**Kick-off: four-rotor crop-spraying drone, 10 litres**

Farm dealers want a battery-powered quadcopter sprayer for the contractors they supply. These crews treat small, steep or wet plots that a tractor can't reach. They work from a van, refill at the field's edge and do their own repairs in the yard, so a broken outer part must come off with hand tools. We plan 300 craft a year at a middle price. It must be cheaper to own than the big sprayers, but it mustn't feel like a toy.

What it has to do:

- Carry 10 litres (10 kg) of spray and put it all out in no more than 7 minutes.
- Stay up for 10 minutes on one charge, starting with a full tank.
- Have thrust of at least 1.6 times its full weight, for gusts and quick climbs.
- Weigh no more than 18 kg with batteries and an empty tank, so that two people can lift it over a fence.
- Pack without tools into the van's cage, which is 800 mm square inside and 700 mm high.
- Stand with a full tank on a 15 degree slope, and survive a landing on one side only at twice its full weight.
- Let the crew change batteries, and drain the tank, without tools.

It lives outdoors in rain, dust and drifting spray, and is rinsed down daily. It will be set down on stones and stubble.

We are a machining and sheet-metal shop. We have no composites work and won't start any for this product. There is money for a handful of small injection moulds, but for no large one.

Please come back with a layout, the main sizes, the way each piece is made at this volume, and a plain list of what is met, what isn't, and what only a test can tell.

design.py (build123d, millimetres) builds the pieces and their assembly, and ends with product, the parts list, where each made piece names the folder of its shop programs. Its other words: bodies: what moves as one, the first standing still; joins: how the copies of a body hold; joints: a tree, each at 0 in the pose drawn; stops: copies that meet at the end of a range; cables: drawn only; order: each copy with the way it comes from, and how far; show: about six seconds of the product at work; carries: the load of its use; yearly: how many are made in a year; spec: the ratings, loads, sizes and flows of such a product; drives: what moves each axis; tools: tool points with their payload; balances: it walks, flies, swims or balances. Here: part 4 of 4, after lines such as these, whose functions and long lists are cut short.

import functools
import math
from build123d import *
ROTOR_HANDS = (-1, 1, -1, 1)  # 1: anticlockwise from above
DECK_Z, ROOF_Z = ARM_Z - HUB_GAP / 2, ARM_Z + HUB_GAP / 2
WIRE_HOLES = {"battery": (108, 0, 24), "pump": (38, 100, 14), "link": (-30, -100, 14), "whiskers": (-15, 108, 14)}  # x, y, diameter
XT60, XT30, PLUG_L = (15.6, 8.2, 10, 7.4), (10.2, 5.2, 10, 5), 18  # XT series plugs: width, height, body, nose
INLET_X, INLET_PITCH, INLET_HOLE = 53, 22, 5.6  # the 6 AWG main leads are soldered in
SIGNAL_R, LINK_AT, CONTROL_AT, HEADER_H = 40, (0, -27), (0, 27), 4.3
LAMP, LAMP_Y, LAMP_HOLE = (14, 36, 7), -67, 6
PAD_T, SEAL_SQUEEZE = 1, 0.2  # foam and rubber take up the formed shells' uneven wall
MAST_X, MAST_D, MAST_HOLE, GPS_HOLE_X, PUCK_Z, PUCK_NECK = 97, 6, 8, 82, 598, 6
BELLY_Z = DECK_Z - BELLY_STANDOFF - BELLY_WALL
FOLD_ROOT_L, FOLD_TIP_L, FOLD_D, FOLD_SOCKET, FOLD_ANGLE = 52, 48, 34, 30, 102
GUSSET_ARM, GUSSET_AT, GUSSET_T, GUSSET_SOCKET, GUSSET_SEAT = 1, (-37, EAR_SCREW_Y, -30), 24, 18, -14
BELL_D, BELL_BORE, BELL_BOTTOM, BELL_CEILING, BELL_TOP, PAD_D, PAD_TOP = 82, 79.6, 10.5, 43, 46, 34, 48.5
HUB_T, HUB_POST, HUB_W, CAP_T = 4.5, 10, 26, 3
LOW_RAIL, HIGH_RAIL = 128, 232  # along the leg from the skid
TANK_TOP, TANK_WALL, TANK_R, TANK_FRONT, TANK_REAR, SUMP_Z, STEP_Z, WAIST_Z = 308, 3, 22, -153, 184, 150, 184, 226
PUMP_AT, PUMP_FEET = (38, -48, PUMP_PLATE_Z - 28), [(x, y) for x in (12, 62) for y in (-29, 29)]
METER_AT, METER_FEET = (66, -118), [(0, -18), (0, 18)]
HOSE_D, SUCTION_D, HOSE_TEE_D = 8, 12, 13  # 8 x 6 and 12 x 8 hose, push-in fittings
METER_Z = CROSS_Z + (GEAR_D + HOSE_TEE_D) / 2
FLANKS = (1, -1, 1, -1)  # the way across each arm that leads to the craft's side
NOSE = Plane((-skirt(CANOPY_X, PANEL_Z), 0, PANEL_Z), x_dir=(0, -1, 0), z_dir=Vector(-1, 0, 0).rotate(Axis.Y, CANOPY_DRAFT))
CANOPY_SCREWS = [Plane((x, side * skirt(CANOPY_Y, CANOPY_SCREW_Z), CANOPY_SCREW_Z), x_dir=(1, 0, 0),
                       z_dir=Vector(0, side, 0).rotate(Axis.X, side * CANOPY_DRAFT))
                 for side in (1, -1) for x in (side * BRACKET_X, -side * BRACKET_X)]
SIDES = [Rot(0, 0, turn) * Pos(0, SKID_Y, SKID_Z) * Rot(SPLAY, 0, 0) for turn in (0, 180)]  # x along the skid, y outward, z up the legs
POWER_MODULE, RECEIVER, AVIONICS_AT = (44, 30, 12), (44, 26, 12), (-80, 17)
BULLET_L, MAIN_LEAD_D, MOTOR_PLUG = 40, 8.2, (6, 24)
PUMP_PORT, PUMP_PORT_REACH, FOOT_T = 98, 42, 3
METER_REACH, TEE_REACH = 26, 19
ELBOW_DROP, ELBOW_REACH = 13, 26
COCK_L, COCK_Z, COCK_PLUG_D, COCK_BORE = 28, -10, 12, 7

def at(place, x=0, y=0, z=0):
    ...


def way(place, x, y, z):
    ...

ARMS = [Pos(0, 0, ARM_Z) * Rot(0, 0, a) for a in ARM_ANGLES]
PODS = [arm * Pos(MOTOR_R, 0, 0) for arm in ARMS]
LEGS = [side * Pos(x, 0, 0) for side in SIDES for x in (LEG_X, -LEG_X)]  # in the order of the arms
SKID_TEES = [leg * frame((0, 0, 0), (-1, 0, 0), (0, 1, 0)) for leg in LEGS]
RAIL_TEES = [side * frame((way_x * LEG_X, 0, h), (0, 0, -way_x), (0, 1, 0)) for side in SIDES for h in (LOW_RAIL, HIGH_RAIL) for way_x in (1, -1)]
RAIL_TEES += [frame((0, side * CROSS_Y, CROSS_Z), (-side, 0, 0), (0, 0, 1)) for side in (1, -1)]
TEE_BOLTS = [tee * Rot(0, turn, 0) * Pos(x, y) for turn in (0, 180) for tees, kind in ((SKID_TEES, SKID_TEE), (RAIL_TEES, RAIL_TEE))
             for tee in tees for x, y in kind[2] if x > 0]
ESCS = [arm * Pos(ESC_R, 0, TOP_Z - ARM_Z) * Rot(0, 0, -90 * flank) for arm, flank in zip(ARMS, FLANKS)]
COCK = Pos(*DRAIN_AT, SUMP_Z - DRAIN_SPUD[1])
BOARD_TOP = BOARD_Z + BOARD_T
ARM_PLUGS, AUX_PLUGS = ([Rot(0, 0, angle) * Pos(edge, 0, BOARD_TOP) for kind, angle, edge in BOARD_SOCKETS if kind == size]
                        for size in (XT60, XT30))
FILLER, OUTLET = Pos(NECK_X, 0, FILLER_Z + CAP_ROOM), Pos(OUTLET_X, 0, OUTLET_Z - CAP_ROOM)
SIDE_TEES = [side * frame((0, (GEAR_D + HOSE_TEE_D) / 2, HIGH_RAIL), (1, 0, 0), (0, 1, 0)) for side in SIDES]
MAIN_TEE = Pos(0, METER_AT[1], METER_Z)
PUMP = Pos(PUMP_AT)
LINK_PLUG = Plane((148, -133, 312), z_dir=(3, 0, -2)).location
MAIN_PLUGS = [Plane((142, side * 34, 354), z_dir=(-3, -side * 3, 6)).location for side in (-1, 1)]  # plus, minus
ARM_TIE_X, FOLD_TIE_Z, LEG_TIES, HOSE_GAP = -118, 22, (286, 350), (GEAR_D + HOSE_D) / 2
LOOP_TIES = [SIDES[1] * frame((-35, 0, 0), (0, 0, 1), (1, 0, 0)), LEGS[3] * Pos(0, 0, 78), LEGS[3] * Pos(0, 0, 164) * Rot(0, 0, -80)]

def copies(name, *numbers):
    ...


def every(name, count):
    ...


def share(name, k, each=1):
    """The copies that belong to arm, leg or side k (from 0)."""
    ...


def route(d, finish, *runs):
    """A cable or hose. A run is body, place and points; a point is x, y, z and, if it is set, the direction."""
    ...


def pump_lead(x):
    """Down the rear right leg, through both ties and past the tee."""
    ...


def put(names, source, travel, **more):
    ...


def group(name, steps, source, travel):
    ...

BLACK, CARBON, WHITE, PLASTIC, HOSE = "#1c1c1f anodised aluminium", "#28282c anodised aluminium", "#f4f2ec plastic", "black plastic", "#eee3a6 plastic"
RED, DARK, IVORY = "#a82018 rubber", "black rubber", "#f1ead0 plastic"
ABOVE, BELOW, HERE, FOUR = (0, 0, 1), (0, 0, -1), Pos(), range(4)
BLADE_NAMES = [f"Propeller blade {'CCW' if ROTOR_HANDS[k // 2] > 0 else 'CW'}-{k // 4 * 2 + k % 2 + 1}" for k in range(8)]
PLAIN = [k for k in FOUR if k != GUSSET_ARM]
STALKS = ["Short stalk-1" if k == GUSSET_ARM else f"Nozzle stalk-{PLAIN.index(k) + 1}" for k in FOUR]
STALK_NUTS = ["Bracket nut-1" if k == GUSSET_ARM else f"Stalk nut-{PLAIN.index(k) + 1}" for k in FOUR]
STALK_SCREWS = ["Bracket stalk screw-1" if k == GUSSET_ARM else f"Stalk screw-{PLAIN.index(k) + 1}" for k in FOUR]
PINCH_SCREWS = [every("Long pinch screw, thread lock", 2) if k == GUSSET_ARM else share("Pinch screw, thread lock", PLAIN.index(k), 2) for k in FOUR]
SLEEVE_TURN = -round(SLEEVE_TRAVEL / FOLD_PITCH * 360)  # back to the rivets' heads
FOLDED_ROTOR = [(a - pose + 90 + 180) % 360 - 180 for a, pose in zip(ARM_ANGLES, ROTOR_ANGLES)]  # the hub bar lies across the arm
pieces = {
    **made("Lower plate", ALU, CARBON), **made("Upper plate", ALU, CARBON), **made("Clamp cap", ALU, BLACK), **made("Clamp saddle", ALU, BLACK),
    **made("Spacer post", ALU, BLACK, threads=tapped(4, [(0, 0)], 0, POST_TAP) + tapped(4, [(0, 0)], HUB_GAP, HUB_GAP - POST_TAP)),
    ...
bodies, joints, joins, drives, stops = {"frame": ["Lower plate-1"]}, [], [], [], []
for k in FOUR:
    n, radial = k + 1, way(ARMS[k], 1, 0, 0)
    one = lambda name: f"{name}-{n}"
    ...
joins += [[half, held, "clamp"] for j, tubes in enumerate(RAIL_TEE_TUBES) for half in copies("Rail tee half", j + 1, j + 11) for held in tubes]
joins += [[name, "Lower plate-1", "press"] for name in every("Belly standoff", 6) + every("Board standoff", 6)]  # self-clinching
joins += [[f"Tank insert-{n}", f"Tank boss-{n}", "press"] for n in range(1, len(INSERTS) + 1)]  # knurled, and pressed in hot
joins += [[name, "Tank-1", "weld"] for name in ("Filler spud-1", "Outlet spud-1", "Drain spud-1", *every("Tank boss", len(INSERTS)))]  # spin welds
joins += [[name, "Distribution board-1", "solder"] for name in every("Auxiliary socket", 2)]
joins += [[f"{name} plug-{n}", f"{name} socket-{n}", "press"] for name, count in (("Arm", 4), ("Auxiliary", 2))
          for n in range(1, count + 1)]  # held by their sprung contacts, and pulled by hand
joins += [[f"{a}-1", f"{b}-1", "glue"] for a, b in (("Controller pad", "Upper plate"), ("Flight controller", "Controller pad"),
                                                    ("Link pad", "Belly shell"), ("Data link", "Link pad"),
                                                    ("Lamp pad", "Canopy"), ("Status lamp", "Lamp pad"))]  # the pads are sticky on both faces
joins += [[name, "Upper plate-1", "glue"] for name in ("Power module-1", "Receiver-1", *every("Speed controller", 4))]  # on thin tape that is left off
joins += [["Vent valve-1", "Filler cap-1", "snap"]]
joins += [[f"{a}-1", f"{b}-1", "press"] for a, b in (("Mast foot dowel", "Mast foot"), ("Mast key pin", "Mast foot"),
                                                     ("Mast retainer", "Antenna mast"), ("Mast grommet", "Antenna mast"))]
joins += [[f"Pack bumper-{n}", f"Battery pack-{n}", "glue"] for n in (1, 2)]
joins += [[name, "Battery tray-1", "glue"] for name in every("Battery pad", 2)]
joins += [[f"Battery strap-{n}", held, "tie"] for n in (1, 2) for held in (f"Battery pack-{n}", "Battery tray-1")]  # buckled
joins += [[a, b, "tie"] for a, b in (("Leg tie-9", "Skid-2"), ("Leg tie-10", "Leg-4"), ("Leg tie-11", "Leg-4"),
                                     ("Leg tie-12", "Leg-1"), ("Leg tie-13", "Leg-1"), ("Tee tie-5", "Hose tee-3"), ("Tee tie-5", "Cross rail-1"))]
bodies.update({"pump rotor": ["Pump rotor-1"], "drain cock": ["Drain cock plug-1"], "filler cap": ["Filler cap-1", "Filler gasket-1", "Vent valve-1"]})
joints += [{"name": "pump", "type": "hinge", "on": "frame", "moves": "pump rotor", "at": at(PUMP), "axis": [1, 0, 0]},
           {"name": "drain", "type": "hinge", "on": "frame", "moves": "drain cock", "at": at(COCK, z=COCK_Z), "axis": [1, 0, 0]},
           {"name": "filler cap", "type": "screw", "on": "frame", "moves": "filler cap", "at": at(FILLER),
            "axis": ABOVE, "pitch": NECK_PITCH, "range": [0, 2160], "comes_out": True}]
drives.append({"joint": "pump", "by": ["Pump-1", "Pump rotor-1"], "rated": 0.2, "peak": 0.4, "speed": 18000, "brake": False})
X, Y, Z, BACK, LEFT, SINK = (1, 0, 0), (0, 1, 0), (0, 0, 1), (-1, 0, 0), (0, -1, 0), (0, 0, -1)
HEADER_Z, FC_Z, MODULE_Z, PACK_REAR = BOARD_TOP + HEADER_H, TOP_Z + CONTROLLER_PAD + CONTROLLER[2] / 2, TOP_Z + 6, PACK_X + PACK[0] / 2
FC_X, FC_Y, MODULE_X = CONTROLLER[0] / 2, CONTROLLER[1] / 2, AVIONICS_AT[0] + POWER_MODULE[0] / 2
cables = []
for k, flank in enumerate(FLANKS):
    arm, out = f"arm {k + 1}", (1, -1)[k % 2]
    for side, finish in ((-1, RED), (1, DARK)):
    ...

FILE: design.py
for plug, y, finish in zip(MAIN_PLUGS, (-1, 1), (RED, DARK)):
    x, half = WIRE_HOLES["battery"][0], y * MAIN_LEAD_D / 2
    cables.append(route(MAIN_LEAD_D, finish, ("frame", HERE, (PACK_REAR, y * 82, 331, 1, -y * 0.3, 0)), ("frame", plug, (0, 0, 0, *Z))))
    cables.append(route(MAIN_LEAD_D, finish, ("frame", plug, (0, 0, BULLET_L, *Z)),
                        ("frame", HERE, (x, half, BELLY_Z, *Z), (x, half, DECK_Z + 6, *Z), ((x + INLET_X) / 2, y * 5, 465, *BACK),
                         (INLET_X, y * INLET_PITCH / 2, BOARD_TOP, *SINK))))
cables += [
    route(MAIN_LEAD_D, DARK, ("frame", HERE, (PACK_REAR, -82, 358, 1, -0.3, -0.1), (131, -105, 344, 0.1, -1, -1)), ("frame", LINK_PLUG, (0, 0, 0, *Z))),
    route(MAIN_LEAD_D, RED, ("frame", LINK_PLUG, (0, 0, BULLET_L, *Z)),
          ("frame", HERE, (208, -98, 283, -0.1, 1, 0.2), (184, -48, 318), (160, 8, 331), (PACK_REAR, 30, 332, *BACK))),
    route(5, "#5a1c18 rubber", ("frame", AUX_PLUGS[0], (PLUG_L, 0, XT30[1] / 2, *X)),
          ("frame", HERE, (16, 94, 450), (36.5, 101, 430, 0.15, 0, -1), (40, 101.5, 417), (62, 105, 400), (112, 110, 383)),
          ("frame", LEGS[0], *pump_lead(11.6)), ("frame", HERE, (120, 130, 162), (92, 82, 168, *LEFT))),
    route(2.5, "grey rubber", ("frame", HERE, (6, FC_Y, FC_Z, *Y), (22, 62, 476), (38, 92, 448), (39.5, 98, 430, 0.1, 0.1, -1),
                               (42, 98, 417), (64, 100, 402), (113, 105, 385)),
          ("frame", LEGS[0], *pump_lead(15.5)), ("frame", HERE, (126, 128, 162), (100, 82, 168, *LEFT))),
    route(5, DARK, ("frame", HERE, (58, 42, 168, *LEFT), (32, 4, 166), (21, -30, 164, *LEFT), (PUMP_AT[0], PUMP_AT[1], PUMP_AT[2] + 14, *X))),
    route(2.5, DARK, ("frame", HERE, (METER_AT[0], METER_AT[1] + 13, 168, *Y), (72, -60, 174, *Y), (72, -30, 174, *Y), (72, 42, 168, *Y))),
    route(4, RED, ("frame", AUX_PLUGS[1], (PLUG_L, 0, XT30[1] / 2, *X)),
          ("frame", HERE, (-4, -86, 459, *Z), (-22, -66, 481), (MODULE_X, -26, MODULE_Z, *BACK))),
    *[route(3, DARK, ("frame", HERE, (MODULE_X, y, MODULE_Z, *X), (-FC_X, y, FC_Z, *X))) for y in (-16, 16)],
    route(2.5, DARK, ("frame", HERE, (-FC_X, 0, FC_Z, *BACK), (-118, 0, 481, *BACK), (-149, -28, 474), (-152, -56, 455)),
          ("frame", NOSE.location, (-LAMP_Y, 0, PAD_T, *Z))),
    route(3, "grey rubber", ("frame", HERE, (-4, FC_Y, FC_Z, *Y), (-3, 44, 473, *SINK), (*CONTROL_AT, HEADER_Z, *SINK))),
    route(2.5, DARK, ("frame", HERE, (0, -FC_Y, FC_Z, *LEFT), (-25, -52, 472), (-34, -92, 448),
                      (-32, -100, 432, *SINK), (-32, -100, BELLY_Z - PAD_T, *SINK))),
    route(2.5, RED, ("frame", HERE, (*LINK_AT, HEADER_Z, *Z), (-8, -42, 456), (-24, -88, 448),
                     (-28, -100, 432, *SINK), (-28, -100, BELLY_Z - PAD_T, *SINK))),
    route(3, DARK, ("frame", HERE, (MAST_X - 26, 0, 605, *BACK), (52, 0, 588), (49, 0, 569), (69, 0, 555),
                    (GPS_HOLE_X, 0, 538, *SINK), (GPS_HOLE_X, 0, 533, *SINK), (62, -25, 508), (15, -25, 508),
                    (10, 20, 508), (50, 34, 500), (66, 14, 490), (FC_X, 0, FC_Z, *BACK))),  # the loop lets the canopy off before the plug is pulled
    *[route(1.8, DARK, ("frame", HERE, (-66 + dx, AVIONICS_AT[1] + RECEIVER[1] / 2, MODULE_Z, *Y),
                        (-48 + dx, 50 - dx, 484), (-21 + dx, 66 - dx, 464), (-15 + dx, 108, 430, *SINK),
                        (-16 + dx, 108, 417), (tip, 110, 382))) for dx, tip in ((-1.2, -48), (1.2, -23))],
    route(SUCTION_D, "#4a4630 plastic", ("frame", OUTLET, (ELBOW_REACH, 0, -ELBOW_DROP, *X)),
          ("frame", HERE, (10, 6, 124), (96, 36, 146, 1, 0, 0.2)), ("frame", PUMP, (PUMP_PORT, PUMP_PORT_REACH, 0, *LEFT))),
    route(HOSE_D, "#7a6238 plastic", ("frame", PUMP, (PUMP_PORT, -PUMP_PORT_REACH, 0, *LEFT)),
          ("frame", HERE, (108, METER_AT[1], 158, *BACK), (METER_AT[0] + METER_REACH, METER_AT[1], METER_Z, *BACK))),
    route(HOSE_D, PLASTIC, ("frame", HERE, (METER_AT[0] - METER_REACH, METER_AT[1], METER_Z, *BACK)), ("frame", MAIN_TEE, (TEE_REACH, 0, 0, *BACK))),
    route(HOSE_D, HOSE, ("frame", MAIN_TEE, (-TEE_REACH, 0, 0, *BACK)),
          ("frame", HERE, (-54, -134, 145), (-64, -157, 112), (-52, -181, 74), (-16, -199, 42)),
          ("frame", LOOP_TIES[0], (HOSE_GAP, 0, 0, *SINK)), ("frame", HERE, (84, -201, 52)),
          ("frame", LOOP_TIES[1], (HOSE_GAP, 0, 0, 0, -0.15, 1)), ("frame", LEGS[3], (9, -17, LOW_RAIL)),
          ("frame", LOOP_TIES[2], (HOSE_GAP, 0, 0, *Z)), ("frame", HERE, (86, -158, 206, *BACK), (30, -180, 202, -1, -0.2, 0)),
          ("frame", SIDE_TEES[1], (0, TEE_REACH, 0, *LEFT))),
    route(HOSE_D, HOSE, ("frame", MAIN_TEE, (0, TEE_REACH, 0, *Y)), ("frame", HERE, (0, 110, METER_Z, *Y), (0, 165, 182)),
          ("frame", SIDE_TEES[0], (0, TEE_REACH, 0, *LEFT))),
]

order = [{"put": ["Lower plate-1"]}, put(every("Belly standoff", 6), ABOVE, 15), put(every("Board standoff", 6), BELOW, 15),
         {"put": ["Battery lead grommet-1", *every("Lead grommet", 3)], "in_place": "opened"},
         put(every("Canopy bracket", 4) + every("Spacer post", 4), ABOVE, 20),
         put(every("Bracket screw, thread lock", 8) + every("Post screw, thread lock", 4), BELOW, 20),
         *group("board", [{"put": ["Distribution board-1"]},
                          put(every("Arm socket", 4) + every("Auxiliary socket", 2), ABOVE, 15)], ABOVE, 50),
         put(every("Board screw, thread lock", 6) + every("Clamp saddle", 8), ABOVE, 50),
         put(every("Saddle screw, thread lock", 16), BELOW, 15), put(every("Clamp dowel", 4), ABOVE, 30),
         put(every("Leg socket", 4), BELOW, 20), put(every("Socket screw, thread lock", 16), ABOVE, 35)]
for k in FOUR:
    n, outward, inward = k + 1, way(ARMS[k], 1, 0, 0), way(ARMS[k], -1, 0, 0)
    order += group(f"arm {n}", [
        {"put": [f"Fold tip-{n}"]}, put([f"Fold washer-{n}"], ABOVE, 25), put([f"Fold root-{n}"], inward, 20),
        *[put([name], ABOVE, 30) for name in (f"Fold disc spring-{n}", f"Fold washer-{n + 4}", f"Fold pin-{n}")],
        *group(f"sleeve {n}", [{"put": [f"Lock sleeve-{n}"]}, {"put": [f"Sleeve O-ring-{n}"], "in_place": "opened"}], inward, 75),
        put([f"Inner tube-{n}"], inward, 40), put([f"Outer tube-{n}"], outward, 40),
        put(copies("Fold rivet", n, n + 8, n + 16), ABOVE, 15), put(copies("Fold rivet", n + 4, n + 12, n + 20), BELOW, 15),
        put([f"Arm grommet-{n}"], inward, 110), *group(f"pod {n}", [{"put": [f"Motor pod-{n}"]}, put([f"Lead bush-{n}"], inward, 60)], outward, 50),
        put([f"Pod pin, nylon patch-{n}"], ABOVE, 15), *([put(PINCH_SCREWS[k], BELOW, 20)] if k in PLAIN else [])], ABOVE, 60)
order += [{"put": ["Lead tie-1"], "in_place": "tied"}, put(["Auxiliary plug-1"], Y, 12), put(["Auxiliary plug-2"], LEFT, 12),
          put(every("Clamp cap", 8), ABOVE, 30), put(every("Clamp bolt, thread lock", 16), ABOVE, 35),
          *group("upper deck", [{"put": ["Upper plate-1"]}, {"put": every("Window trim", 2) + every("Motor lead grommet", 4), "in_place": "opened"},
                                *group("mast foot", [{"put": ["Mast foot-1"]}, put(["Mast foot dowel-1"], BELOW, 10),
                                                     put(["Mast key pin-1"], Y, 20)], ABOVE, 10),
                                put(["Post screw, thread lock-9"], BELOW, 15)], ABOVE, 30),
          put(every("Upper plate screw, thread lock", 16) + copies("Post screw, thread lock", 5, 6, 7, 8), ABOVE, 15),
          put(every("Speed controller", 4), ABOVE, 15),
          *[put([f"Phase plug-{k + 1}"], way(ESCS[k], *X), 12) for k in FOUR],
          *[{"put": [f"Arm plug-{k + 1}"], "path": [way(ARMS[k], 9, 0, 0), way(ARMS[k], 0, 24 * FLANKS[k], 15), [0, 0, 60]]} for k in FOUR],
          put(["Belly shell-1"], BELOW, 60), put(every("Sealing washer", 6) + ["Link pad-1"], BELOW, 10),
          put(every("Belly screw, nylon patch", 6) + ["Data link-1"], BELOW, 20)]


def close_tee(kind, j, bolts, front, back):
    """Tee j of a kind: its halves from both sides, and their screws."""
    name, count = (f"{kind} tee half", len(SKID_TEES if kind == "Skid" else RAIL_TEES))
    return [put(copies(name, j + count), back, 25), put(copies(name, j), front, 25), put(copies("Tee screw", *bolts), front, 20),
            put(copies("Tee screw", *[bolt + len(TEE_BOLTS) // 2 for bolt in bolts]), back, 20)]


for s, side in enumerate(SIDES):  # each tee is closed before the next tube comes; the pegs place it
    outside, inside, down = way(side, 0, 1, 0), way(side, 0, -1, 0), way(side, 0, 0, -1)
    near_end, far_end = way(side, 1, 0, 0), way(side, -1, 0, 0)
    tees = lambda kind, first, bolt: [step for j in (0, 1) for step in close_tee(kind, first + j, (bolt + 2 * j, bolt + 2 * j + 1), outside, inside)]
    order += [put(share("Leg", s, 2), down, 45), put(share("Leg screw, thread lock", s, 2), outside, 35),
              *group(f"tank rail {s + 1}", [{"put": [f"Side rail-{2 * s + 2}"]}, put([f"Tank clamp-{2 * s + 1}"], far_end, 60),
                                            put([f"Tank clamp-{2 * s + 2}"], near_end, 60)], outside, 40), *tees("Rail", 4 * s + 3, 8 * s + 13),
              put([f"Side rail-{2 * s + 1}"], outside, 30), *tees("Rail", 4 * s + 1, 8 * s + 9),
              put([f"Skid-{s + 1}"], outside, 30), *tees("Skid", 2 * s + 1, 4 * s + 1),
              put([f"Foam sleeve-{2 * s + 1}", f"Skid plug-{2 * s + 1}"], near_end, 110),
              put([f"Foam sleeve-{2 * s + 2}", f"Skid plug-{2 * s + 2}"], far_end, 110)]
order += [put(["Cross rail-1"], BELOW, 30), *close_tee("Rail", 9, (25, 26), ABOVE, BELOW), *close_tee("Rail", 10, (27, 28), ABOVE, BELOW),
          put(["Hose tee-3"], ABOVE, 15),
          *group("tank", [{"put": ["Tank-1"]}, put(["Filler spud-1"], ABOVE, 10), put(["Outlet spud-1", "Drain spud-1"], BELOW, 10),
                          *[put(share(name, j, each), source, 20) for name in ("Tank boss", "Tank insert")
                            for j, each, source in ((0, 2, way(SIDES[0], *Y)), (1, 2, way(SIDES[1], *Y)), (1, 4, ABOVE), (2, 4, BELOW))],
                          *group("tray", [{"put": ["Battery tray-1"]}, put(every("Battery pad", 2), ABOVE, 15),
                                          {"put": every("Battery strap", 2), "in_place": "threaded"}], ABOVE, 20),
                          put(every("Tray screw, thread lock", 4), ABOVE, 15)], BACK, 360),
          *[put(share("Tank screw, thread lock", s, 2), way(side, 0, 1, 0), 25) for s, side in enumerate(SIDES)],
          *group("outlet", [{"put": ["Outlet cap-1"]}, put(["Outlet elbow-1"], BELOW, 20), put(["Outlet gasket-1", "Strainer-1"], ABOVE, 40)],
                 BELOW, 40),
          put(["Drain cock-1", "Drain cock plug-1"], BELOW, 15), put(["Pump plate-1"], BELOW, 10), put(every("Pump plate screw, thread lock", 4), BELOW, 15),
          put(["Pump-1", "Pump rotor-1"], BELOW, 30), put(["Pump driver-1", "Flow meter-1"], BELOW, 30),
          put(every("Pump screw, thread lock", 8), BELOW, 15), *[put([f"Hose tee-{s + 1}"], way(side, 0, 1, 0), 20) for s, side in enumerate(SIDES)]]
for k in FOUR:
    n = k + 1
    order += [{"group": f"rotor {n}", "steps": [{"put": [f"Rotor bell-{n}"]}, put([f"Rotor shaft-{n}"], ABOVE, 55),
                                                put([f"Motor rotor-{n}"], BELOW, 45)]},
              *group(f"motor {n}", [{"put": [f"Motor base-{n}"]}, put([f"Bearing outer ring-{2 * n}", f"Bearing inner ring-{2 * n}"], BELOW, 40),
                                    put([f"Bearing spacer-{n}", f"Inner spacer-{n}"], BELOW, 30),
                                    put([f"Bearing outer ring-{2 * n - 1}", f"Bearing inner ring-{2 * n - 1}"], BELOW, 15),
                                    {"put": [f"Bearing circlip-{n}"], "in_place": "opened"},
                                    put([f"Motor stator-{n}"], ABOVE, 30), put([f"Bearing wave washer-{n}"], ABOVE, 10),
                                    put([f"@rotor {n}"], ABOVE, 50), put([f"Shaft shim-{n}"], BELOW, 10),
                                    put([f"Shaft clip-{n}"], way(ARMS[k], -1, 0, 0), 20)], ABOVE, 20),
              put(share("Motor screw, thread lock", k, 4) + [f"Phase lead bush-{n}"], BELOW, 30),
              put(share("Motor plug", k, 3), BELOW, 30),
              *group(f"pod cover {n}", [{"put": [f"Pod cover-{n}"]}, put([f"Navigation lamp-{n}"], BELOW, 15)], BELOW, 25)]
order += [put(every("Cover screw, thread lock", 16), BELOW, 15), put(["Stalk bracket-1"], BELOW, 60), put(every("Compression limiter", 2), BELOW, 50),
          put(PINCH_SCREWS[GUSSET_ARM], BELOW, 50), put(STALKS, BELOW, 25)]
order += [put(every("Nozzle body", 4), BELOW, 20), put(every("Nozzle cap", 4), BELOW, 15)]
order += [put([STALK_SCREWS[k], f"Nozzle screw-{k + 1}"], way(ARMS[k], 0, 1, 0), 30) for k in FOUR]
order += [put([STALK_NUTS[k], f"Nozzle nut-{k + 1}"], way(ARMS[k], 0, -1, 0), 10) for k in FOUR]
order += [put(every("Hose union", 3), BELOW, 20),
          {"put": every("Arm tie", 4) + every("Fold tie", 4) + every("Leg tie", 13) + every("Tee tie", 5), "in_place": "tied"},
          put(["Controller pad-1", "Power module-1", "Receiver-1"], ABOVE, 20), put(["Flight controller-1"], ABOVE, 20),
          *group("canopy", [{"put": ["Canopy-1"]}, {"put": ["Mast grommet-1", "Antenna lead grommet-1"], "in_place": "opened"},
                            *[put([f"{name}-1"], NOSE.z_dir, 15) for name in ("Lamp pad", "Status lamp", "Vent filter", "Nose panel")],
                            put(every("Panel screw", 2), NOSE.z_dir, 15), put(every("Panel nut", 2), -NOSE.z_dir, 15),
                            put(["Antenna mast-1"], ABOVE, 40), put(["Mast retainer-1"], BELOW, 35), put(["GNSS antenna-1"], ABOVE, 15),
                            put(["Antenna set screw, nylon patch-1"], X, 10)], ABOVE, 110),
          *[put(names, CANOPY_SCREWS[2 * s].z_dir, 15) for s in (0, 1) for names in (share("Sealing washer", s + 3, 2), share("Canopy screw, nylon patch", s, 2))],
          *[step for k in FOUR for step in group(f"hub {k + 1}", [{"put": [f"Blade hub-{k + 1}"]}, put(share("Pivot sleeve", k, 2), ABOVE, 10)], ABOVE, 15)],
          put(every("Hub screw, thread lock", 16), ABOVE, 20), put(every("Blade disc spring", 8), ABOVE, 15), put(every("Friction washer", 8), ABOVE, 15),
          *[step for j, name in enumerate(BLADE_NAMES, 1) for step in group(f"blade {j}", [{"put": [name]}, put([f"Blade bush-{j}"], ABOVE, 10)], ABOVE, 30)],
          put(copies("Friction washer", *range(9, 17)), ABOVE, 10), put(every("Hub cap plate", 4), ABOVE, 10), put(every("Blade screw", 8), ABOVE, 25),
          *group("filler cap", [{"put": ["Filler cap-1"]}, put(["Filler gasket-1"], BELOW, 25), put(["Vent valve-1"], ABOVE, 15)], ABOVE, 25),
          *[step for n in (1, 2) for step in ({"group": f"pack {n}", "steps": [{"put": [f"Battery pack-{n}"]}, put([f"Pack bumper-{n}"], BACK, 10)]},
                                              {"put": [f"@pack {n}"], "path": [[0, 0, 16], [230, 0, 0]]})],
          put(every("Main plug", 2), X, 40), put(["Anti-spark plug-1"], LEFT, 40)]


def spin(turns, pump):
    return {**{f"rotor {k + 1}": ROTOR_HANDS[k] * 360 * turns for k in FOUR}, "pump": 360 * pump}


STOWED = {name: value for k in FOUR for name, value in ((f"rotor {k + 1}", ROTOR_HANDS[k] * 360 * 8 + FOLDED_ROTOR[k]), (f"blade {k + 1}a", 90),
                                                        (f"blade {k + 1}b", -90), (f"lock {k + 1}", SLEEVE_TURN))}

product = {
    "name": "Agricultural spraying quadcopter drone, 10 litres",
    "yearly": 300,
    "pieces": pieces, "bodies": bodies, "joins": joins, "joints": joints, "stops": stops, "drives": drives, "cables": cables, "order": order,
    "tools": [{"on": "Tank-1", "at": [0, 0, WAIST_Z], "payload_kg": 10}],
    "balances": True,
    "carries": [{"on": ["Tank-1"], "newtons": 98}],
    "show": [{"move": spin(1, 0), "seconds": 1}, {"move": spin(8, 6), "seconds": 3, "steady": True}, {"move": STOWED, "seconds": 1.2},
             {"move": {f"fold {k + 1}": FOLD_ANGLE - 3 for k in FOUR}, "seconds": 1.3}],
    "spec": {"grams": 14500,
             "volts": 44.4, "watts": 3800, "run_hours": 0.17, "use": "outdoor, wet", "rpm": 3700,
             "loads": [{"on": "Blade hub-1", "newtons": 116, "way": ABOVE, "at": at(PODS[0], z=PAD_TOP + HUB_T)}],  # a rotor's peak thrust
             "flows": [{"of": "water", "bar": 0, "in": at(FILLER, z=-8), "out": at(OUTLET, ELBOW_REACH - 2, 0, -ELBOW_DROP)},
                       {"of": "water", "bar": 0, "in": at(COCK, z=8), "out": at(COCK, z=2 - COCK_L), "open": {"drain": 90}, "shut": {"drain": 0}}]},
}
